A builder of packing-machine modules sells to a large machinery manufacturer and renegotiates its prices every year. It needs a small round-body pneumatic cylinder, powered in both directions, to lift and push loads over short distances. The cylinders must drop into brackets and pipework already on its machines. A faulty cylinder is exchanged whole; nobody repairs one on the line.

Strap-on reed switches, set anywhere along the body, must detect both ends of travel. The machines stand indoors in air that is sometimes damp, and the body must not need paint. Ports must arrive free of dirt, and the cylinder must come ready to fasten to a plate bracket. This is a cheap product, and cost matters in every choice.

The maker is a turning and milling shop that also moulds small plastic parts. Its ready-finished shaft bar comes only in inch sizes.

| Subject | Target or limit |
|---|---|
| Volume | 6,000 a year |
| Load | 38 kg lifted by the outward stroke at 0.6 MPa, using at most half the theoretical thrust |
| Stroke | 50 mm |
| Speed | 50 to 800 mm/s unloaded; 200 mm/s with full load |
| Air | Filtered, 0.1 to 0.9 MPa; proof 1.32 MPa |
| Temperature | 0 to 70 °C |
| Stray side force | 20 N at the rod tip, fully out |
| Room | 52 mm circle about the axis, air fittings excepted |
| Mass | 0.7 kg at most |
| Mounting shoulders | 126 mm apart, M30x2 beyond each; plate up to 5 mm thick |
| Rear pivot | 20 mm fork, 12 mm pin, 15 mm behind the rear shoulder |
| Rod end | M12x1.25, 24 mm long; tip 46 mm ahead of the front shoulder when home |
| Ports | For R1/8 taper fittings (ISO 7-1), in line, 8 mm inside each shoulder |

**Design reasoning**

**Thrust, and 126 mm to share out**

The load sets the bore. 38 kg is 373 N, and it may use only half the thrust, so I need 746 N at 0.6 MPa. A 32 mm bore gives 483 N. A 40 mm bore gives 0.6 × 1,257 mm² = 754 N, which is just enough. At 0.9 MPa the push is 1,131 N, and at proof pressure each end is pushed off with 1.32 × 1,257 = 1,659 N.

The shoulders are fixed at 126 mm and the stroke takes 50, which leaves 76. I give each end 27 mm from shoulder to stop face, and the piston 22 mm. Everything else has to fit into those lengths.

**Closing a thin tube**

Tie rods outside the tube would get in the way of the bands that hold the switches. Screwed ends need a thick tube: a 1 mm pitch internal thread is 0.54 mm deep. Pressure asks for far less wall than that. With 0.65 mm the hoop stress at proof is 1.32 × 20 / 0.65 = 41 MPa, a fifth of the 205 MPa or so at which stainless 304 yields. That steel also needs no paint and lets the magnet's field through. So I take drawn 41.3 mm tube, hone it to 40 mm and roll its ends onto the caps. The joint can't be opened again, which is acceptable because cylinders are exchanged whole.

Each cap has a 39.95 mm spigot that narrows at 30° toward the head. A roller lays the end of the tube down that slope, so the cap can't leave without stretching the neck. A second wheel then folds a lip on the cap over the neck to keep it down. The lip is turned as an upright fin, 0.5 mm thick, which also stops the tube during assembly. It folds through 60° on a 1.25 mm inside radius, 2.5 times its thickness, which 6061-T6 will take. A narrow groove behind it, 37.3 mm at its root, frees most of the bend. I estimate that the joint holds about 3.5 kN, but this must be tested.

A 37 x 1.5 O-ring in a 1.2 mm deep groove seals each spigot, with 20% squeeze. It stands at 40.6 mm before entry, so the tube has a 20° lead-in that opens to 40.9 mm.

**The caps**

Both caps are turned from 6061-T6 bar in two set-ups, then go to the mill for flats and ports. They are anodised before assembly, because a closed cylinder can't go into the bath.

The ports are tapped right through into the central bore. That leaves 10 mm of thread in the front cap and 12.8 mm in the rear, where a taper fitting needs 7.4 mm. The front cap has spanner flats 38 mm apart and the tail has its own, so whoever tightens a nut holds the cap it sits on and keeps the torque out of the rolled joint.

The tail is threaded M30x2 and flatted to 19.95 mm for the fork. At full push the 12 mm pin bears on it with 1,131 / (12 × 19.95) = 4.7 MPa. I leave the eye without a bush to save a part; it will wear sooner under constant swinging.

A standard M30 nut is 46 mm across its flats and up to 53.1 mm across its corners, too big for the 52 mm circle. I make one of 40 mm, 46.2 mm across corners, which a 41 mm spanner turns. It is 8.5 mm thick, so with a 5 mm plate it uses 13.5 mm of the 14 mm nose.

**Rod and guides**

The rod needs a shoulder behind its M12 thread and room for spanner flats, which points to about 16 mm. The nearest stock is 5/8 in, 15.875 mm: C45 bar, sold ground, chromed and polished. Only its ends are cut. Inch bar then asks for an inch bush and an inch seal, both bought. The cut thread and flats in front are bare steel and would rust in damp air. They need zinc plating, which isn't in the model yet; the chromed shaft must be masked from the acid, which adds to the cost of each rod. Zinc 5 µm thick would add 0.02 mm to the thread's pitch diameter, where tolerance 6g leaves 0.028 mm.

The bush is oil-filled sintered bronze, pressed in from inside against a 1 mm land. Pressing closes its bore, so a mandrel sizes it afterwards, to 0.04 mm over the rod. A split acetal ring guides the piston. When the rod is fully out the guides are 47 mm apart, centre to centre, and the tip is 94 mm ahead of the bush. The 20 N side force then loads the bush with 20 × (94 + 47) / 47 = 60 N and the ring with 40 N. On the bush that is 60 / (15.9 × 9.5) = 0.4 MPa, a light load. A real cross load needs its own guide.

The rod seal carries its own wiper and is folded into a closed groove, so there is no retainer or circlip to buy.

**A piston in two halves**

The piston must carry a magnet, and bonded ferrite is brittle. A one-piece piston can't take a closed ring. So I split it: the front half carries the seal, and the rear half is a nut with a hub for the magnet. The hub bears on the front half and leaves 5.2 mm for the 5 mm magnet, so the clamping force misses the magnet. At 15 N m the M10 stud pulls about 15 / (0.2 × 0.010) = 7.5 kN, well above the 953 N that air pulls at 0.9 MPa. Thread-locker secures it, and an O-ring between the halves stops leakage along the stud.

The magnet's rim is 1.4 mm from the outside of the barrel. At both ends of travel its middle is about 18 mm from the nearest lip, so a switch has bare tube to sit on.

**Stopping**

Adjustable air cushions need sleeves beside the piston and a needle screw in each cap. That is too much for this price and this length. I use a moulded urethane ring in each cap, standing 2 mm proud. Full load at 200 mm/s brings 0.5 × 38 × 0.2² = 0.76 J; at 800 mm/s it would be sixteen times that, so the user throttles loaded moves. Four notches let air past the ring. Without them the starting air in the rear would reach only the 20 mm hole, a quarter of the piston.

**Assembly**

Bush, rod seal, bumper and O-ring go into the front cap. The piston halves, magnet and rings are built up on the rod, which is held by its flats. The greased rod passes through the cap from inside, with a sleeve over its thread and flats. The barrel follows through a split funnel, then the rear cap with the ports in line. Both ends are rolled and the cylinder is leak-tested. Nuts and push-in port plugs come last. There are no cables; the switches are the user's.

**Check against the brief**

- Load: met for thrust; 373 N is 49% of 754 N, with hardly any margin. The thrust also passes through the rolled joints, whose strength is to be tested.
- Stroke: met, 50 mm between untouched bumpers; air pressure squeezes them and adds a little, which is to be measured.
- Speed: to be tested, both for smooth running at 50 mm/s and for bumper life at the two upper speeds.
- Air: the barrel is met, at 41 MPa against a yield strength of about 205 MPa; the rolled joint at 1,659 N is to be tested, as is starting at 0.1 MPa against seal friction.
- Temperature: to be tested at both ends.
- Side force: pressures are low; wear is to be tested.
- Room: met, 46.2 mm across the nut's corners.
- Mass: met by estimate, about 0.6 kg.
- Shoulders, threads, pivot, rod end and ports: met; the rod end's 24 mm include a 2.5 mm relief under the lock nut.
- Switches: the position is met; switching through the wall is to be tested.
- Damp air: met for the barrel. Not yet met at the rod's front thread and flats, until their zinc is specified, nor at the caps: the anodising may craze where the lips fold, and folded lips must pass a damp test before release.
- Clean ports and ready to fasten: met, with plugs and mounting nut supplied.
- Cost: missed as yet, because it is not costed. The rear cap, with its many clampings, is the first place to look, then the tooling for the small moulded and cold-formed parts, then the zinc that the rod still needs. What each of these costs at 6,000 a year has to be worked out first; the model has no change to save cost here.

design.py (build123d, millimetres) builds the pieces and their assembly, and ends with product, the parts list, where each made piece names the folder of its shop programs. Its other words: bodies: what moves as one, the first standing still; joins: how the copies of a body hold; joints: a tree, each at 0 in the pose drawn; loose: taken away before the rest moves; flexible: thin and springy; stops: copies that meet at the end of a range; cables: drawn only; order: each copy with the way it comes from, and how far; show: about six seconds of the product at work; stands: false if it is held, hung or bolted down; mounted: what a wall, door or bench holds; set: formed after fitting; yearly: how many are made in a year; spec: the ratings, loads, sizes and flows of such a product; drives: what moves each axis; tools: tool points with their payload.

FILE: design.py
"""Every round piece is built about Z. A cap has its outer shoulder at z = 0 and its thread above it.
The rod and both halves of the piston have z = 0 at the rod's inner shoulder. Threads are plain, at their major diameter."""
from math import copysign, cos, pi, radians, sin, tan

from build123d import *


# Cylinder
BORE = 40
STROKE = 50
BODY_L = 126  # from shoulder to shoulder
ROD_OUT = 8
WORKING_MPA, HIGHEST_MPA, PROOF_MPA = 0.6, 0.9, 1.32
EDGE = 0.3  # broken edges
LEAD = 0.5  # lead-in of seats and spigots
SEAL_LEAD_ANGLE = 20  # where the barrel and the rod enter their seals
INCH = 25.4

# Barrel: drawn tube, 1 5/8 in
BARREL_D = 41.3
NECK_START = 20.6  # from the shoulder, as are all places on a cap: here the tube bends down into its groove
NECK_END = 18.5  # under the lip
NECK_ANGLE = 30
BARREL_MOUTH_D = 40.9  # the lead-in of the straight tube opens wider than the fitted piston seal and O-rings

# Both caps
CAP_D = 41.6
CAP_L = 17  # at full diameter
CAP_EDGE = 0.8
VEE_W, VEE_D = 0.6, 37.3  # the root of the groove behind the lip is turned deep enough to free most of the lip's bend
LIP_END = 19.9  # the lip is turned as an upright fin, which stops the tube, and is then folded onto the tube's neck
LIP_T, LIP_BEND_R = 0.5, 1.25  # 6061-T6 bends on 2.5 x its thickness
SPIGOT_D, SPIGOT_END = BORE - 0.05, 25
CORD = 1.5  # of all O-rings
CORD_GROOVE_W, CORD_GROOVE_DEPTH = 2, 1.2  # squeezes the cord by 20%
CAP_RING_AT, CAP_RING_ID = 21.7, 37
RECESS_D, RECESS_DEPTH = 28, 3  # takes the bumper
UNDERCUT_D, UNDERCUT_W = 29, 1.5
MOUNT_D, MOUNT_PITCH = 30, 2  # M30x2 for foot brackets and flanges
MOUNT_CHAMFER = 1.5
RELIEF_D = 27

# Ports: Rp1/8 of ISO 7-1, for R1/8 (PT1/8) taper fittings, which seal on the thread. The seat only takes the shipping plug.
PORT_AT = 8
PORT_SEAT_D, PORT_SEAT_DEPTH = 12, 1
PORT_D, PORT_PITCH, PORT_CORE, PORT_SINK_D = 9.73, 0.907, 8.6, 10
PORT_L = 16.5  # from the seat: drilled and tapped right through into the central bore; a fitting goes in 7.4 at most

# Front cap
NOSE_L, NOSE_RELIEF_W = 14, 2
CAP_FLATS, CAP_FLATS_L, CAP_RUN_OUT_ANGLE = 38, 7, 45
MOUTH_D, MOUTH_L = 19, 1.5  # round the wiper
SEAL_GROOVE_D, SEAL_GROOVE_W = 7 / 8 * INCH, 4.5
LAND_D, LAND_L = 16.6, 1  # between seal and bush
AIR_BORE_D = 19.5  # air passes between this and the rod

# Rear cap
TAIL_L, TAIL_RELIEF_W = 27, 3
TAIL_FLATS = 20 - 0.05  # for the 20 mm fork of a pivot bracket
PIVOT_AT, PIVOT_D = 15, 12  # a bare eye, H8 for the bracket's 12 mm pin
POCKET_D, POCKET_END, DRILL_POINT = 14, 3, 140  # blind air pocket

# Bought oil-filled rod bush, 5/8 x 3/4 x 3/8 in, drawn with its outside as sold and its bore as sized
ROD_BUSH_SEAT_D, ROD_BUSH_L = 3 / 4 * INCH, 3 / 8 * INCH  # it ends short of the port
BUSH_PRESS = 0.06  # the stock bush is 0.752 to 0.753 in outside; the seat's anodising adds 0.01
BUSH_PLAY = 0.04  # over the rod: the bore shrinks in the seat, and is sized after pressing, to H7, with a burnishing mandrel

# Rod: piston-rod bar that is sold ground, hard-chromed and polished to Ra 0.2; only its ends are cut
ROD_D = 5 / 8 * INCH  # the stock bar nearest to 16
ROD_HOME = 46  # its tip ahead of the front shoulder
ROD_THREAD_D, ROD_PITCH, ROD_THREAD_L = 12, 1.25, 24  # M12x1.25 for rod eyes and clevises
ROD_RELIEF_D, ROD_RELIEF_W = 10.2, 2.5  # under the nut
ROD_CHAMFER, ROD_LEAD_L = 1, 1.5
ROD_FLATS, ROD_FLATS_L, ROD_RUN_OUT_ANGLE = 14, 4.5, 30
STUD_D, STUD_PITCH, STUD_L = 10, 1.25, 21.5  # M10x1.25 carries the piston
STUD_PLAY, STUD_PLAIN_L = 0.03, 9.5

# Piston and magnet holder
PISTON_D, PISTON_L = 39.2, 8.5
PISTON_GROOVE_AT, PISTON_GROOVE_D, PISTON_GROOVE_W = 2.5, 32, 3.5
PILOT_D, PILOT_L, PILOT_PLAY = 28, 1, 0.05
MAGNET_OD, MAGNET_ID, MAGNET_L, MAGNET_PLAY = 38.5, 28.2, 5, 0.2
GASKET_ID = 9.5  # stretched onto the stud
HOLDER_END = 22
HOLDER_CLEAR_D, HOLDER_CLEAR_L = 10.4, 2.5  # passes the run-out of the stud's thread
WEAR_GROOVE_AT, WEAR_GROOVE_W = 15, 5
PIN_HOLE_D, PIN_HOLE_DEPTH, PIN_HOLE_PCD = 3, 4, 31  # for a face spanner

# Wear ring
WEAR_OD, WEAR_T, WEAR_W = BORE - 0.2, 1.5, 4.8
WEAR_SPLIT, WEAR_DRAFT = 2, 0.5

PISTON_SEAL_ID, PISTON_SEAL_H, PISTON_SEAL_W = 31.6, 4.35, 3
ROD_SEAL_L, ROD_SEAL_HEEL, ROD_SEAL_LIP, ROD_SEAL_BITE = 4.2, 2, 0.8, 0.35
WIPER_L, WIPER_TIP, WIPER_BITE = 1.3, 0.5, 0.15
SEAL_PLAY = 0.1

# Bumpers
BUMPER_ID, BUMPER_H, BUMPER_PLAY = 20, 5, 0.2
NOTCH_COUNT, NOTCH_W, NOTCH_DEPTH = 4, 3, 1  # let air reach the whole piston at the end of its stroke
DRAFT = 1

# Nuts
NUT_CHAMFER_ANGLE = 30
MOUNT_NUT_AF, MOUNT_NUT_T = 40, 8.5  # takes a 41 spanner
WASHER_FACE_D, WASHER_FACE_T = 36, 1.2
ROD_NUT_AF, ROD_NUT_T = 19, 7  # DIN 936

# Bought shipping plugs
PLUG_FLANGE_D, PLUG_FLANGE_T, PLUG_HOLE_D = 11.5, 0.8, 6
PLUG_COLLAR_D, PLUG_COLLAR_H = 10.4, 0.7  # holds the flange off the seat, so that fingernails get under it
PLUG_D, PLUG_L, PLUG_FLOOR = 8.4, 5.5, 1.2  # passes the core of the thread
RIB_COUNT, RIB_ROOT_R, RIB_TIP_R, RIB_PCD = 6, 0.55, 0.3, 7.9  # tapered crush ribs, which the thread bites 0.2 into at most

# Sizes that follow from these
NECK_SLOPE = tan(radians(NECK_ANGLE))
NECK_WALL = (BARREL_D - BORE) / 2 / cos(radians(NECK_ANGLE))  # measured along the radius
SEAL_LEAD_SLOPE = tan(radians(SEAL_LEAD_ANGLE))
BARREL_RIM = (BARREL_D - BARREL_MOUTH_D) / 2
BARREL_LEAD_L = (BARREL_MOUTH_D - BORE) / 2 / SEAL_LEAD_SLOPE
LIP_BACK = CAP_L + VEE_W
LIP_FACE = LIP_BACK + LIP_T
LIP_FOLD = 90 - NECK_ANGLE
LIP_BEND_END = LIP_FACE + LIP_BEND_R * (1 - cos(radians(LIP_FOLD)))  # from here on the lip lies on the neck
LIP_FLANK_L = (LIP_END - LIP_BEND_END) / cos(radians(NECK_ANGLE))
LIP_ROOT_R = BARREL_D / 2 - (NECK_START - LIP_BEND_END) * NECK_SLOPE - LIP_BEND_R * sin(radians(LIP_FOLD))
FIN_D = round(2 * (LIP_ROOT_R + (LIP_BEND_R + LIP_T / 2) * radians(LIP_FOLD) + LIP_FLANK_L), 1)  # the lip before it is folded
CAP_GROOVE_D = BORE - 2 * CORD_GROOVE_DEPTH
GASKET_BORE_D = STUD_D + 2 * CORD_GROOVE_DEPTH
PORT_SEAT_R = CAP_D / 2 - PORT_SEAT_DEPTH
BUSH_ID, BUSH_OD = ROD_D + BUSH_PLAY, ROD_BUSH_SEAT_D + BUSH_PRESS
SEAL_FRONT = NOSE_L - MOUTH_L
SEAL_BACK = SEAL_FRONT - SEAL_GROOVE_W
BUSH_FRONT = SEAL_BACK - LAND_L
BUSH_BACK = BUSH_FRONT - ROD_BUSH_L
RECESS_FLOOR = SPIGOT_END - RECESS_DEPTH
BUMPER_FACE = RECESS_FLOOR + BUMPER_H
HUB_FACE = PISTON_L - PILOT_L
MAGNET_END = PISTON_L + MAGNET_L + MAGNET_PLAY
WEAR_GROOVE_D = WEAR_OD - 2 * WEAR_T
ROD_L = ROD_HOME + BUMPER_FACE + STROKE  # from the inner shoulder to the tip
ROD_SHOULDER = ROD_L - ROD_THREAD_L
POCKET_TIP = POCKET_END - POCKET_D / 2 / tan(radians(DRILL_POINT / 2))
AXIS_HEIGHT = MOUNT_NUT_AF / 2 / cos(radians(30))
PORT_PLANE = Plane((0, -PORT_SEAT_R, -PORT_AT), z_dir=(0, -1, 0))
assert BODY_L == 2 * BUMPER_FACE + HOLDER_END + STROKE
assert max(PISTON_GROOVE_D + 2 * PISTON_SEAL_H, CAP_GROOVE_D + 2 * CORD) < BARREL_MOUTH_D


def half_section(*corners):
    """A sketch through (radius, z) corners, to be revolved about Z."""
    with BuildSketch(Plane.XZ) as section:
        Polygon(*corners, align=None)
    return section.sketch


def band(inner_d, outer_d, low, high):
    """The half section of a plain ring: a groove, a bore or a collar."""
    return half_section((inner_d / 2, low), (outer_d / 2, low), (outer_d / 2, high), (inner_d / 2, high))


def seat(diameter, mouth, floor, lead):
    """The half section of a round seat from z = mouth to z = floor, with a lead-in chamfer."""
    radius, inward = diameter / 2, copysign(lead, floor - mouth)
    return half_section((0, mouth), (radius + lead, mouth), (radius, mouth + inward), (radius, floor), (0, floor))


def spanner_flats(plane, across, diameter, top, length, angle):
    """A sketch of what two spanner flats with slanted run-outs take away."""
    run_out = (diameter - across) / tan(radians(angle))
    with BuildSketch(plane) as section:
        Polygon((across / 2, top), (across / 2, top - length), (diameter - across / 2, top - length - run_out), (diameter - across / 2, top), align=None)
        mirror(about=Plane.YZ)
    return section.sketch


def neck_radius(at):
    """The outside of the barrel's rolled neck, so far from the cap's shoulder."""
    return BARREL_D / 2 - (NECK_START - at) * NECK_SLOPE


def neck_bend(diameter):
    """How far from the cap's shoulder the inside of the neck reaches this diameter."""
    return NECK_START + (diameter / 2 + NECK_WALL - BARREL_D / 2) / NECK_SLOPE


def cap_outline(thread_l):
    """The outside of a cap without its lip, from the end of its thread to the end of its spigot."""
    thread = [(MOUNT_D / 2 - MOUNT_CHAMFER, thread_l), (MOUNT_D / 2, thread_l - MOUNT_CHAMFER), (MOUNT_D / 2, 0)]
    head = [(CAP_D / 2 - CAP_EDGE, 0), (CAP_D / 2, -CAP_EDGE), (CAP_D / 2, -CAP_L), (VEE_D / 2, -CAP_L)]
    spigot = [(VEE_D / 2, -neck_bend(VEE_D)), (SPIGOT_D / 2, -neck_bend(SPIGOT_D)), (SPIGOT_D / 2, LEAD - SPIGOT_END), (SPIGOT_D / 2 - LEAD, -SPIGOT_END)]
    return thread + head + spigot


def folded_lip():
    """The half section of the lip as it lies on the barrel's neck."""
    with BuildSketch(Plane.XZ) as section:
        with BuildLine():
            bend = JernArc((LIP_ROOT_R, -LIP_BACK - LIP_T / 2), (1, 0), LIP_BEND_R + LIP_T / 2, -LIP_FOLD)
            PolarLine(bend @ 1, LIP_FLANK_L, -LIP_FOLD)
        trace(line_width=LIP_T)
    return section.sketch


def cap_body(thread_l, relief_w, rolled):
    """What both caps share: mounting thread, rolled joint, O-ring groove, bumper recess and port."""
    with BuildPart() as cap:
        revolve(half_section((0, thread_l), *cap_outline(thread_l), (0, -SPIGOT_END)), Axis.Z)
        revolve(folded_lip() if rolled else band(2 * LIP_ROOT_R, FIN_D, -LIP_FACE, -LIP_BACK), Axis.Z)
        revolve(band(RELIEF_D, MOUNT_D, 0, relief_w), Axis.Z, mode=Mode.SUBTRACT)
        revolve(band(CAP_GROOVE_D, BORE, -CAP_RING_AT - CORD_GROOVE_W, -CAP_RING_AT), Axis.Z, mode=Mode.SUBTRACT)
        revolve(seat(RECESS_D, -SPIGOT_END, -RECESS_FLOOR, LEAD), Axis.Z, mode=Mode.SUBTRACT)
        revolve(band(0, UNDERCUT_D, -RECESS_FLOOR - UNDERCUT_W, -RECESS_FLOOR), Axis.Z, mode=Mode.SUBTRACT)
        with BuildSketch(PORT_PLANE):
            Circle(PORT_SEAT_D / 2)
        extrude(amount=2 * PORT_SEAT_DEPTH, mode=Mode.SUBTRACT)
        with Locations(PORT_PLANE):
            CounterSinkHole(PORT_D / 2, PORT_SINK_D / 2, PORT_L, counter_sink_angle=90)
    return cap.part


def make_front_cap(rolled=True):
    with BuildPart() as cap:
        add(cap_body(NOSE_L, NOSE_RELIEF_W, rolled))
        Hole(LAND_D / 2)
        revolve(seat(MOUTH_D, NOSE_L, SEAL_FRONT, EDGE), Axis.Z, mode=Mode.SUBTRACT)
        revolve(band(0, SEAL_GROOVE_D, SEAL_BACK, SEAL_FRONT), Axis.Z, mode=Mode.SUBTRACT)
        revolve(half_section((0, BUSH_FRONT), (ROD_BUSH_SEAT_D / 2, BUSH_FRONT), (ROD_BUSH_SEAT_D / 2, BUSH_BACK),
                             (AIR_BORE_D / 2, BUSH_BACK - LEAD), (AIR_BORE_D / 2, -RECESS_FLOOR), (0, -RECESS_FLOOR)), Axis.Z, mode=Mode.SUBTRACT)
        extrude(spanner_flats(Plane.XZ, CAP_FLATS, CAP_D, 0, CAP_FLATS_L, CAP_RUN_OUT_ANGLE), CAP_D / 2, both=True, mode=Mode.SUBTRACT)
    return cap.part


def make_rear_cap(rolled=True):
    with BuildPart() as cap:
        add(cap_body(TAIL_L, TAIL_RELIEF_W, rolled))
        revolve(half_section((0, -POCKET_TIP), (POCKET_D / 2, -POCKET_END), (POCKET_D / 2, -RECESS_FLOOR), (0, -RECESS_FLOOR)), Axis.Z, mode=Mode.SUBTRACT)
        with BuildSketch():
            Rectangle(CAP_D, CAP_D)
            Rectangle(TAIL_FLATS, CAP_D, mode=Mode.SUBTRACT)
        extrude(amount=TAIL_L, mode=Mode.SUBTRACT)
        with Locations(*(Plane((side * TAIL_FLATS / 2, 0, PIVOT_AT), z_dir=(side, 0, 0)) for side in (1, -1))):
            CounterSinkHole(PIVOT_D / 2, PIVOT_D / 2 + EDGE, TAIL_FLATS, counter_sink_angle=90)
    return cap.part


def make_barrel():
    end = BODY_L / 2
    rim, lead_end = neck_radius(NECK_END), NECK_END + BARREL_LEAD_L
    half = [(BARREL_D / 2, end - NECK_START), (rim, end - NECK_END), (rim - BARREL_RIM / cos(radians(NECK_ANGLE)), end - NECK_END),
            (neck_radius(lead_end) - NECK_WALL, end - lead_end), (BORE / 2, end - neck_bend(BORE))]
    with BuildPart() as barrel:
        revolve(half_section(*half, *((r, -z) for r, z in reversed(half))), Axis.Z)
    return barrel.part


def rod_outline():
    """The rod from its tip to the end of its stud."""
    tip, shaft, stud = ROD_THREAD_D / 2, ROD_D / 2, (STUD_D - STUD_PLAY) / 2
    return [(tip - ROD_CHAMFER, ROD_L), (tip, ROD_L - ROD_CHAMFER), (tip, ROD_SHOULDER),
            (shaft - ROD_LEAD_L * SEAL_LEAD_SLOPE, ROD_SHOULDER), (shaft, ROD_SHOULDER - ROD_LEAD_L), (shaft, EDGE), (shaft - EDGE, 0),
            (stud, 0), (stud, ROD_CHAMFER - STUD_L), (stud - ROD_CHAMFER, -STUD_L)]


def make_rod():
    with BuildPart() as rod:
        revolve(half_section((0, ROD_L), *rod_outline(), (0, -STUD_L)), Axis.Z)
        revolve(band(ROD_RELIEF_D, ROD_THREAD_D, ROD_SHOULDER, ROD_SHOULDER + ROD_RELIEF_W), Axis.Z, mode=Mode.SUBTRACT)
        extrude(spanner_flats(Plane.YZ, ROD_FLATS, ROD_D, ROD_SHOULDER, ROD_FLATS_L, ROD_RUN_OUT_ANGLE), ROD_D / 2, both=True, mode=Mode.SUBTRACT)
    return rod.part


def make_piston():
    rim, hole = PISTON_D / 2, STUD_D / 2
    with BuildPart() as piston:
        revolve(half_section((hole + LEAD, 0), (rim - LEAD, 0), (rim, -LEAD), (rim, EDGE - PISTON_L), (rim - EDGE, -PISTON_L), (hole, -PISTON_L), (hole, -LEAD)), Axis.Z)
        revolve(band(PISTON_GROOVE_D, PISTON_D, -PISTON_GROOVE_AT - PISTON_GROOVE_W, -PISTON_GROOVE_AT), Axis.Z, mode=Mode.SUBTRACT)
        revolve(seat(PILOT_D, -PISTON_L, -HUB_FACE, EDGE), Axis.Z, mode=Mode.SUBTRACT)
        revolve(seat(GASKET_BORE_D, -HUB_FACE, CORD_GROOVE_W - HUB_FACE, EDGE), Axis.Z, mode=Mode.SUBTRACT)
    return piston.part


def make_magnet_holder():
    rim, hub, hole = PISTON_D / 2, (PILOT_D - PILOT_PLAY) / 2, STUD_D / 2
    with BuildPart() as holder:
        revolve(half_section((hole, -HUB_FACE), (hub - EDGE, -HUB_FACE), (hub, -HUB_FACE - EDGE), (hub, -MAGNET_END), (rim - EDGE, -MAGNET_END), (rim, -MAGNET_END - EDGE),
                             (rim, LEAD - HOLDER_END), (rim - LEAD, -HOLDER_END), (hole, -HOLDER_END)), Axis.Z)
        revolve(band(WEAR_GROOVE_D, PISTON_D, -WEAR_GROOVE_AT - WEAR_GROOVE_W, -WEAR_GROOVE_AT), Axis.Z, mode=Mode.SUBTRACT)
        with Locations((0, 0, -HUB_FACE)):
            Hole(HOLDER_CLEAR_D / 2, HOLDER_CLEAR_L)
        with Locations(Plane.YX.offset(HOLDER_END)), PolarLocations(PIN_HOLE_PCD / 2, 2):
            Hole(PIN_HOLE_D / 2, PIN_HOLE_DEPTH)
    return holder.part


def make_magnet():
    with BuildPart() as magnet:
        revolve(band(MAGNET_ID, MAGNET_OD, 0, MAGNET_L), Axis.Z)
        chamfer(magnet.edges().filter_by(GeomType.CIRCLE), EDGE)
    return magnet.part


def make_wear_ring():
    """A split band that hangs below z = 0."""
    with BuildPart() as ring:
        with BuildSketch():
            Circle(WEAR_OD / 2)
            Circle(WEAR_GROOVE_D / 2, mode=Mode.SUBTRACT)
            with Locations((-WEAR_OD / 2, 0)):
                Rectangle(4 * WEAR_T, WEAR_SPLIT, mode=Mode.SUBTRACT)
        extrude(amount=-WEAR_W, taper=WEAR_DRAFT)
    return ring.part


def make_rod_bush():
    with BuildPart() as bush:
        revolve(band(BUSH_ID, BUSH_OD, 0, ROD_BUSH_L), Axis.Z)
        chamfer(bush.edges().filter_by(GeomType.CIRCLE), EDGE)
    return bush.part


def make_bumper():
    """It stands on its bead, which snaps into the cap's undercut."""
    slope, bead_h = tan(radians(DRAFT)), UNDERCUT_W - BUMPER_PLAY
    bead, wall, hole = (UNDERCUT_D - BUMPER_PLAY) / 2, (RECESS_D - BUMPER_PLAY) / 2, BUMPER_ID / 2
    with BuildPart() as bumper:
        revolve(half_section((hole + BUMPER_H * slope, 0), (bead - LEAD, 0), (bead, LEAD), (bead, bead_h),
                             (wall, bead_h), (wall - (BUMPER_H - bead_h) * slope, BUMPER_H), (hole, BUMPER_H)), Axis.Z)
        with BuildSketch(Plane.XY.offset(BUMPER_H)):
            with PolarLocations((hole + wall) / 2, NOTCH_COUNT):
                Rectangle(2 * (wall - hole), NOTCH_W)
        extrude(amount=-NOTCH_DEPTH, taper=10 * DRAFT, mode=Mode.SUBTRACT)
    return bumper.part


def make_piston_seal():
    """One ring of two lobes, which seals both ways."""
    with BuildPart() as seal:
        with BuildSketch(Plane.XZ):
            with Locations(((PISTON_SEAL_ID + PISTON_SEAL_W) / 2, 0), ((PISTON_SEAL_ID - PISTON_SEAL_W) / 2 + PISTON_SEAL_H, 0)):
                Circle(PISTON_SEAL_W / 2)
        revolve(axis=Axis.Z)
    return seal.part


def make_rod_seal():
    """Its heel lies at z = 0. The cup opens toward the air below, and the wiper stands out above."""
    rod, groove = ROD_D / 2, SEAL_GROOVE_D / 2
    inner, outer, middle = rod - ROD_SEAL_BITE, groove + ROD_SEAL_BITE, (rod + groove) / 2
    with BuildPart() as seal:
        revolve(half_section((rod + SEAL_PLAY, 0), (groove - SEAL_PLAY, 0), (groove - SEAL_PLAY, -ROD_SEAL_HEEL), (outer, -ROD_SEAL_L), (outer - ROD_SEAL_LIP, -ROD_SEAL_L),
                             (middle, -ROD_SEAL_HEEL), (inner + ROD_SEAL_LIP, -ROD_SEAL_L), (inner, -ROD_SEAL_L), (rod + SEAL_PLAY, -ROD_SEAL_HEEL)), Axis.Z)
        revolve(half_section((rod + SEAL_PLAY, 0), (MOUTH_D / 2 - SEAL_PLAY, 0), (MOUTH_D / 2 - SEAL_PLAY, WIPER_L / 2), (rod + WIPER_TIP, WIPER_L), (rod - WIPER_BITE, WIPER_L)), Axis.Z)
    return seal.part


def o_ring(bore):
    with BuildPart() as ring:
        Torus((bore + CORD) / 2, CORD / 2)
    return ring.part


def make_cap_o_ring():
    return o_ring(CAP_RING_ID)


def make_piston_gasket():
    return o_ring(GASKET_ID)


def nut_outline(across, low, high, both):
    """The round outline that crowns a hexagon, on top or on both faces."""
    face, corner = across / 2, across / 2 / cos(radians(30))
    drop = (corner - face) * tan(radians(NUT_CHAMFER_ANGLE))
    return [(face, high), (corner, high - drop), (corner, low + (drop if both else LEAD)), (face, low)]


def thread_hole(diameter, length):
    """The half section of a nut's hole, countersunk at both ends."""
    hole = diameter / 2
    return half_section((0, 0), (hole + EDGE, 0), (hole, EDGE), (hole, length - EDGE), (hole + EDGE, length), (0, length))


def make_mounting_nut():
    with BuildPart() as nut:
        with BuildSketch():
            RegularPolygon(MOUNT_NUT_AF / 2, 6, major_radius=False)
        extrude(amount=MOUNT_NUT_T)
        revolve(half_section((0, MOUNT_NUT_T), *nut_outline(MOUNT_NUT_AF, WASHER_FACE_T, MOUNT_NUT_T, False),
                             (WASHER_FACE_D / 2, WASHER_FACE_T), (WASHER_FACE_D / 2, 0), (0, 0)), Axis.Z, mode=Mode.INTERSECT)
        revolve(thread_hole(MOUNT_D, MOUNT_NUT_T), Axis.Z, mode=Mode.SUBTRACT)
    return nut.part


def make_rod_nut():
    with BuildPart() as nut:
        with BuildSketch():
            RegularPolygon(ROD_NUT_AF / 2, 6, major_radius=False)
        extrude(amount=ROD_NUT_T)
        revolve(half_section((0, ROD_NUT_T), *nut_outline(ROD_NUT_AF, 0, ROD_NUT_T, True), (0, 0)), Axis.Z, mode=Mode.INTERSECT)
        revolve(thread_hole(ROD_THREAD_D, ROD_NUT_T), Axis.Z, mode=Mode.SUBTRACT)
    return nut.part


def make_port_plug():
    """Pulled out before use. The underside of its collar lies at z = 0."""
    top = PLUG_COLLAR_H + PLUG_FLANGE_T
    with BuildPart() as plug:
        revolve(band(0, PLUG_FLANGE_D, PLUG_COLLAR_H, top), Axis.Z)
        fillet(plug.edges().filter_by(GeomType.CIRCLE).sort_by(Axis.Z)[-1], EDGE)
        revolve(band(0, PLUG_COLLAR_D, 0, PLUG_COLLAR_H), Axis.Z)
        with BuildSketch():
            Circle(PLUG_D / 2)
        extrude(amount=-PLUG_L, taper=DRAFT)
        fillet(plug.edges().filter_by(GeomType.CIRCLE).sort_by(Axis.Z)[0], EDGE)
        with PolarLocations(RIB_PCD / 2, RIB_COUNT):
            Cone(RIB_TIP_R, RIB_ROOT_R, PLUG_L - LEAD, align=(Align.CENTER, Align.CENTER, Align.MAX))
        with BuildSketch(Plane.XY.offset(top)):
            Circle(PLUG_HOLE_D / 2)
        extrude(amount=PLUG_FLOOR - PLUG_L - top, taper=DRAFT, mode=Mode.SUBTRACT)
        fillet(plug.edges(Select.LAST).filter_by(GeomType.CIRCLE).sort_by(Axis.Z)[0], LEAD)
    return plug.part


# Places along the product's x
SHOULDER_X = BODY_L / 2
PISTON_X = SHOULDER_X - BUMPER_FACE - STROKE + ROD_OUT
PORT_X = SHOULDER_X - PORT_AT

if __name__ == "__main__":
    axis = Location((0, 0, AXIS_HEIGHT))
    front = axis * Location((SHOULDER_X, 0, 0), (0, 90, 0))
    rear = axis * Location((-SHOULDER_X, 0, 0), (0, -90, 0))
    moving = axis * Location((PISTON_X, 0, 0), (0, 90, 0))
    bumper, cap_o_ring, port_plug = make_bumper(), make_cap_o_ring(), make_port_plug()
    assembly = Compound(children=[
        axis * Location((0, 0, 0), (0, 90, 0)) * make_barrel(),  # Barrel-1
        front * make_front_cap(),  # Front cap-1
        rear * make_rear_cap(),  # Rear cap-1
        *[cap * Location((0, 0, -CAP_RING_AT - CORD_GROOVE_W / 2)) * cap_o_ring for cap in (front, rear)],  # Cap O-ring
        *[cap * Location((0, 0, -RECESS_FLOOR), (180, 0, 0)) * bumper for cap in (front, rear)],  # Bumper
        front * Location((0, 0, BUSH_BACK)) * make_rod_bush(),  # Rod bush-1
        front * Location((0, 0, SEAL_FRONT)) * make_rod_seal(),  # Rod seal-1
        front * make_mounting_nut(),  # Mounting nut-1
        *[cap * PORT_PLANE.location * port_plug for cap in (front, rear)],  # Port plug
        moving * make_rod(),  # Rod-1
        moving * make_piston(),  # Piston-1
        moving * Location((0, 0, -PISTON_GROOVE_AT - PISTON_GROOVE_W / 2)) * make_piston_seal(),  # Piston seal-1
        moving * Location((0, 0, CORD_GROOVE_W / 2 - HUB_FACE)) * make_piston_gasket(),  # Piston gasket-1
        moving * Location((0, 0, MAGNET_PLAY / 2 - MAGNET_END)) * make_magnet(),  # Magnet-1
        moving * make_magnet_holder(),  # Magnet holder-1
        moving * Location((0, 0, (WEAR_W - WEAR_GROOVE_W) / 2 - WEAR_GROOVE_AT)) * make_wear_ring(),  # Wear ring-1
        moving * Location((0, 0, ROD_SHOULDER)) * make_rod_nut(),  # Rod nut-1
    ])


def thread(male, d, pitch, start, end):
    return {"male": male, "d": d, "pitch": pitch, "from": list(start), "to": list(end)}


RATED_PUSH, PEAK_PUSH = (round(pressure * pi / 4 * BORE ** 2) for pressure in (WORKING_MPA, HIGHEST_MPA))  # 754 and 1131 N
WORKING_LOAD, SIDE_LOAD = RATED_PUSH // 2, 20
ROD_TIP = [PISTON_X + ROD_L, 0, AXIS_HEIGHT]
PLUG_OFF = 20
FRONT_PORT, REAR_PORT = (thread(False, PORT_D, PORT_PITCH, (0, -PORT_SEAT_R, -PORT_AT), (0, -bore / 2, -PORT_AT)) for bore in (AIR_BORE_D, POCKET_D))
FORWARD, BACKWARD, TO_PORTS = [1, 0, 0], [-1, 0, 0], [0, -1, 0]
HOME, FULL = -ROD_OUT, STROKE - ROD_OUT

product = {
    "name": "Stainless mini air cylinder, 40 bore x 50 stroke",
    "yearly": 6000,
    "pieces": {
        "Barrel": {"folder": "barrel", "material": "stainless steel 304", "finish": "#c2b39c polished stainless steel", "set": True},
        "Front cap": {"folder": "front_cap", "material": "aluminium 6061-T6", "finish": "#e2e3e6 anodised aluminium", "set": True,
                      "threads": [thread(True, MOUNT_D, MOUNT_PITCH, (0, 0, NOSE_L), (0, 0, NOSE_RELIEF_W)), FRONT_PORT]},
        "Rear cap": {"folder": "rear_cap", "material": "aluminium 6061-T6", "finish": "#e2e3e6 anodised aluminium", "set": True,
                     "threads": [thread(True, MOUNT_D, MOUNT_PITCH, (0, 0, TAIL_L), (0, 0, TAIL_RELIEF_W)), REAR_PORT]},
        "Rod": {"folder": "rod", "material": "steel C45", "finish": "chrome",  # the bar comes plated and polished
                "threads": [thread(True, ROD_THREAD_D, ROD_PITCH, (0, 0, ROD_L), (0, 0, ROD_SHOULDER + ROD_RELIEF_W)),
                            thread(True, STUD_D, STUD_PITCH, (0, 0, -STUD_L), (0, 0, -STUD_PLAIN_L))]},
        "Piston": {"folder": "piston", "material": "aluminium 6061-T6", "finish": "aluminium"},
        "Magnet holder": {"folder": "magnet_holder", "material": "aluminium 6061-T6", "finish": "aluminium",
                          "threads": [thread(False, STUD_D, STUD_PITCH, (0, 0, -HUB_FACE - HOLDER_CLEAR_L), (0, 0, -HOLDER_END))]},
        "Wear ring": {"folder": "wear_ring", "material": "acetal (POM)", "finish": "white plastic", "flexible": True},
        "Bumper": {"folder": "bumper", "material": "TPU", "finish": "#d9c58a plastic"},
        "Mounting nut": {"folder": "mounting_nut", "material": "cold-heading steel C10C", "finish": "#c4b49a nickel",
                         "threads": [thread(False, MOUNT_D, MOUNT_PITCH, (0, 0, 0), (0, 0, MOUNT_NUT_T))]},
        "Rod bush": {"bought": "oil-impregnated sintered bronze sleeve bush 5/8 x 3/4 x 3/8 in, SAE 841", "material": "sintered bronze", "finish": "bronze", "grams": 5.5},
        "Port plug": {"bought": "ribbed push-in dust plug for 1/8 pipe thread, LDPE", "material": "LDPE", "finish": "#1428f0 plastic", "grams": 0.25},
        "Rod nut": {"bought": "DIN 936 thin nut M12x1.25, nickel-plated", "material": "steel", "finish": "#c4b49a nickel", "grams": 10,
                    "threads": [thread(False, ROD_THREAD_D, ROD_PITCH, (0, 0, 0), (0, 0, ROD_NUT_T))]},
        "Magnet": {"bought": "bonded ferrite ring magnet 38.5x28.2x5, axially magnetised", "material": "ferrite", "finish": "dark grey plastic", "grams": 10},
        "Piston seal": {"bought": "double-acting pneumatic piston seal 40x32x3, NBR", "material": "rubber NBR", "finish": "black rubber", "grams": 1.6},
        "Rod seal": {"bought": "pneumatic rod lip seal with wiper 5/8 x 7/8 in, NBR", "material": "rubber NBR", "finish": "black rubber", "grams": 0.9},
        "Cap O-ring": {"bought": f"ORING {CAP_RING_ID}x{CORD}", "material": "rubber NBR"},
        "Piston gasket": {"bought": f"ORING {GASKET_ID}x{CORD}", "material": "rubber NBR"},
    },
    "bodies": {
        "body": ["Barrel-1", "Front cap-1", "Rear cap-1"],
        "piston seal": ["Piston seal-1"],  # it travels with the piston, but clings to the bore when the rod is turned
        "rod": ["Rod-1", "Piston-1", "Piston gasket-1", "Magnet-1", "Magnet holder-1", "Wear ring-1", "Rod nut-1"],
        "front plug": ["Port plug-1"],
        "rear plug": ["Port plug-2"],
    },
    "joins": [
        ["Barrel-1", "Front cap-1", "crimp"], ["Barrel-1", "Rear cap-1", "crimp"],  # the tube is rolled into the cap, and the cap's lip over the tube
        ["Rod bush-1", "Front cap-1", "press"],
        ["Bumper-1", "Front cap-1", "snap"], ["Bumper-2", "Rear cap-1", "snap"],
        ["Rod seal-1", "Front cap-1", "snap"],  # it is folded, and opens in its closed groove
        ["Magnet holder-1", "Rod-1", "glue"],  # screwed up with 15 N m, and locked with thread-locker
    ],
    "joints": [
        {"name": "stroke", "type": "slide", "on": "body", "moves": "piston seal", "at": [PISTON_X, 0, AXIS_HEIGHT], "axis": FORWARD, "range": [HOME, FULL]},
        {"name": "spin", "type": "hinge", "on": "piston seal", "moves": "rod", "at": [PISTON_X, 0, AXIS_HEIGHT], "axis": FORWARD},
        {"name": "front plug", "type": "slide", "on": "body", "moves": "front plug", "at": [PORT_X, -PORT_SEAT_R, AXIS_HEIGHT], "axis": TO_PORTS, "range": [0, PLUG_OFF], "loose": True},
        {"name": "rear plug", "type": "slide", "on": "body", "moves": "rear plug", "at": [-PORT_X, -PORT_SEAT_R, AXIS_HEIGHT], "axis": TO_PORTS, "range": [0, PLUG_OFF], "loose": True},
    ],
    "stops": [
        {"joint": "stroke", "at": HOME, "between": ["Magnet holder-1", "Bumper-2"]},
        {"joint": "stroke", "at": FULL, "between": ["Piston-1", "Bumper-1"]},
    ],
    # The speed is the bare rod's: with the full load it is throttled to 200 mm/s for the bumpers
    "drives": [{"joint": "stroke", "by": ["Barrel-1", "Piston seal-1"], "rated": RATED_PUSH, "peak": PEAK_PUSH, "speed": 800, "brake": False}],
    "tools": [{"on": "Rod-1", "at": ROD_TIP, "payload_kg": round(WORKING_LOAD / 9.81)}],  # lifted along the rod; across it, a load needs a guide of its own
    "order": [
        {"put": ["Front cap-1"]},
        {"put": ["Rod bush-1"], "from": BACKWARD, "travel": 40},  # then the sizing mandrel is pushed through it the same way, and its bore is gauged
        {"put": ["Rod seal-1"], "from": FORWARD, "travel": 15},
        {"put": ["Bumper-1"], "from": BACKWARD, "travel": 10},
        {"put": ["Cap O-ring-1"], "from": BACKWARD, "travel": 10},
        {"group": "holder", "steps": [
            {"put": ["Magnet holder-1"]},
            {"put": ["Wear ring-1"], "from": BACKWARD, "travel": 15},
            {"put": ["Magnet-1"], "from": FORWARD, "travel": 15}]},
        {"group": "piston", "steps": [
            {"put": ["Piston-1"]},
            {"put": ["Piston seal-1"], "from": FORWARD, "travel": 15}]},
        {"group": "rod", "steps": [
            {"put": ["Rod-1"]},
            {"put": ["@piston"], "from": BACKWARD, "travel": 30},
            {"put": ["Piston gasket-1"], "from": BACKWARD, "travel": 25},
            {"put": ["@holder"], "from": BACKWARD, "travel": 25}]},
        {"put": ["@rod"], "from": BACKWARD, "travel": 100},  # greased, with a sleeve over its thread and flats
        {"put": ["Barrel-1"], "from": BACKWARD, "travel": 90},  # a split funnel guides the wear ring and the seal into its lead-in; it stops on the cap's fin
        {"group": "rear cap", "steps": [
            {"put": ["Rear cap-1"]},
            {"put": ["Bumper-2"], "from": FORWARD, "travel": 10},
            {"put": ["Cap O-ring-2"], "from": FORWARD, "travel": 10}]},
        {"put": ["@rear cap"], "from": BACKWARD, "travel": 20},  # with the ports in line; then the necks are rolled in, the lips folded over them, and all is tested for leaks
        {"put": ["Mounting nut-1"], "from": FORWARD, "travel": 60},
        {"put": ["Rod nut-1"], "from": FORWARD, "travel": 30},
        {"put": ["Port plug-1", "Port plug-2"], "from": TO_PORTS, "travel": 15},
    ],
    "show": [
        {"move": {"front plug": PLUG_OFF, "rear plug": PLUG_OFF}, "seconds": 0.7},
        {"move": {"stroke": FULL}, "seconds": 1},
        {"move": {"stroke": HOME}, "seconds": 1},
        {"move": {"stroke": FULL}, "seconds": 0.7},
        {"move": {"spin": 180}, "seconds": 1},
        {"move": {"stroke": HOME}, "seconds": 0.7},
        {"move": {"stroke": 0}, "seconds": 0.5},
    ],
    # No cables, boards or brake. Supply: filtered air at 0.1 to 0.9 MPa from the user's 5/2 valve; the user's dump valve is the stop, and a vented rod holds no load.
    # Rear port, pocket and bumper lead to the piston's full face; front port, the gap round the rod and bumper lead to its rod side.
    # The magnet works reed switches that the user straps to the barrel.
    "cables": [],
    "stands": False,
    "mounted": ["Front cap-1"],
    "spec": {
        "grams": 600,
        "size": [TAIL_L + BODY_L + ROD_HOME + ROD_OUT, round(CAP_D / 2 + PORT_SEAT_R + PLUG_COLLAR_H + PLUG_FLANGE_T, 1), round(2 * AXIS_HEIGHT, 1)],
        "mates": [["Front cap-1", "M30x2"], ["Rear cap-1", "M30x2"], ["Rod-1", "M12x1.25"], ["Front cap-1", "Rp1/8"], ["Rear cap-1", "Rp1/8"]],
        "work": [{"drive": "stroke", "by": "fluid", "out": "stroke", "travel": STROKE, "newtons": WORKING_LOAD, "rated": RATED_PUSH}],
        "loads": [{"in": "Barrel-1", "bar": round(10 * PROOF_MPA, 1)}, {"joint": "stroke", "newtons": PEAK_PUSH}, {"on": "Rod-1", "newtons": SIDE_LOAD, "way": [0, 0, -1], "at": ROD_TIP}],
        "flows": [
            {"of": "air", "bar": 10 * HIGHEST_MPA, "in": [-PORT_X, 1 - PORT_SEAT_R, AXIS_HEIGHT], "out": [PISTON_X - HOLDER_END - 3, 0, AXIS_HEIGHT], "open": {"rear plug": PLUG_OFF}, "bore": 4},
            {"of": "air", "bar": 10 * HIGHEST_MPA, "in": [PORT_X, 1 - PORT_SEAT_R, AXIS_HEIGHT], "out": [PISTON_X + 3, -(BORE + ROD_D) / 4, AXIS_HEIGHT], "open": {"front plug": PLUG_OFF}, "bore": 1.5},  # a little less than the width of the gap round the rod
        ],
    },
}
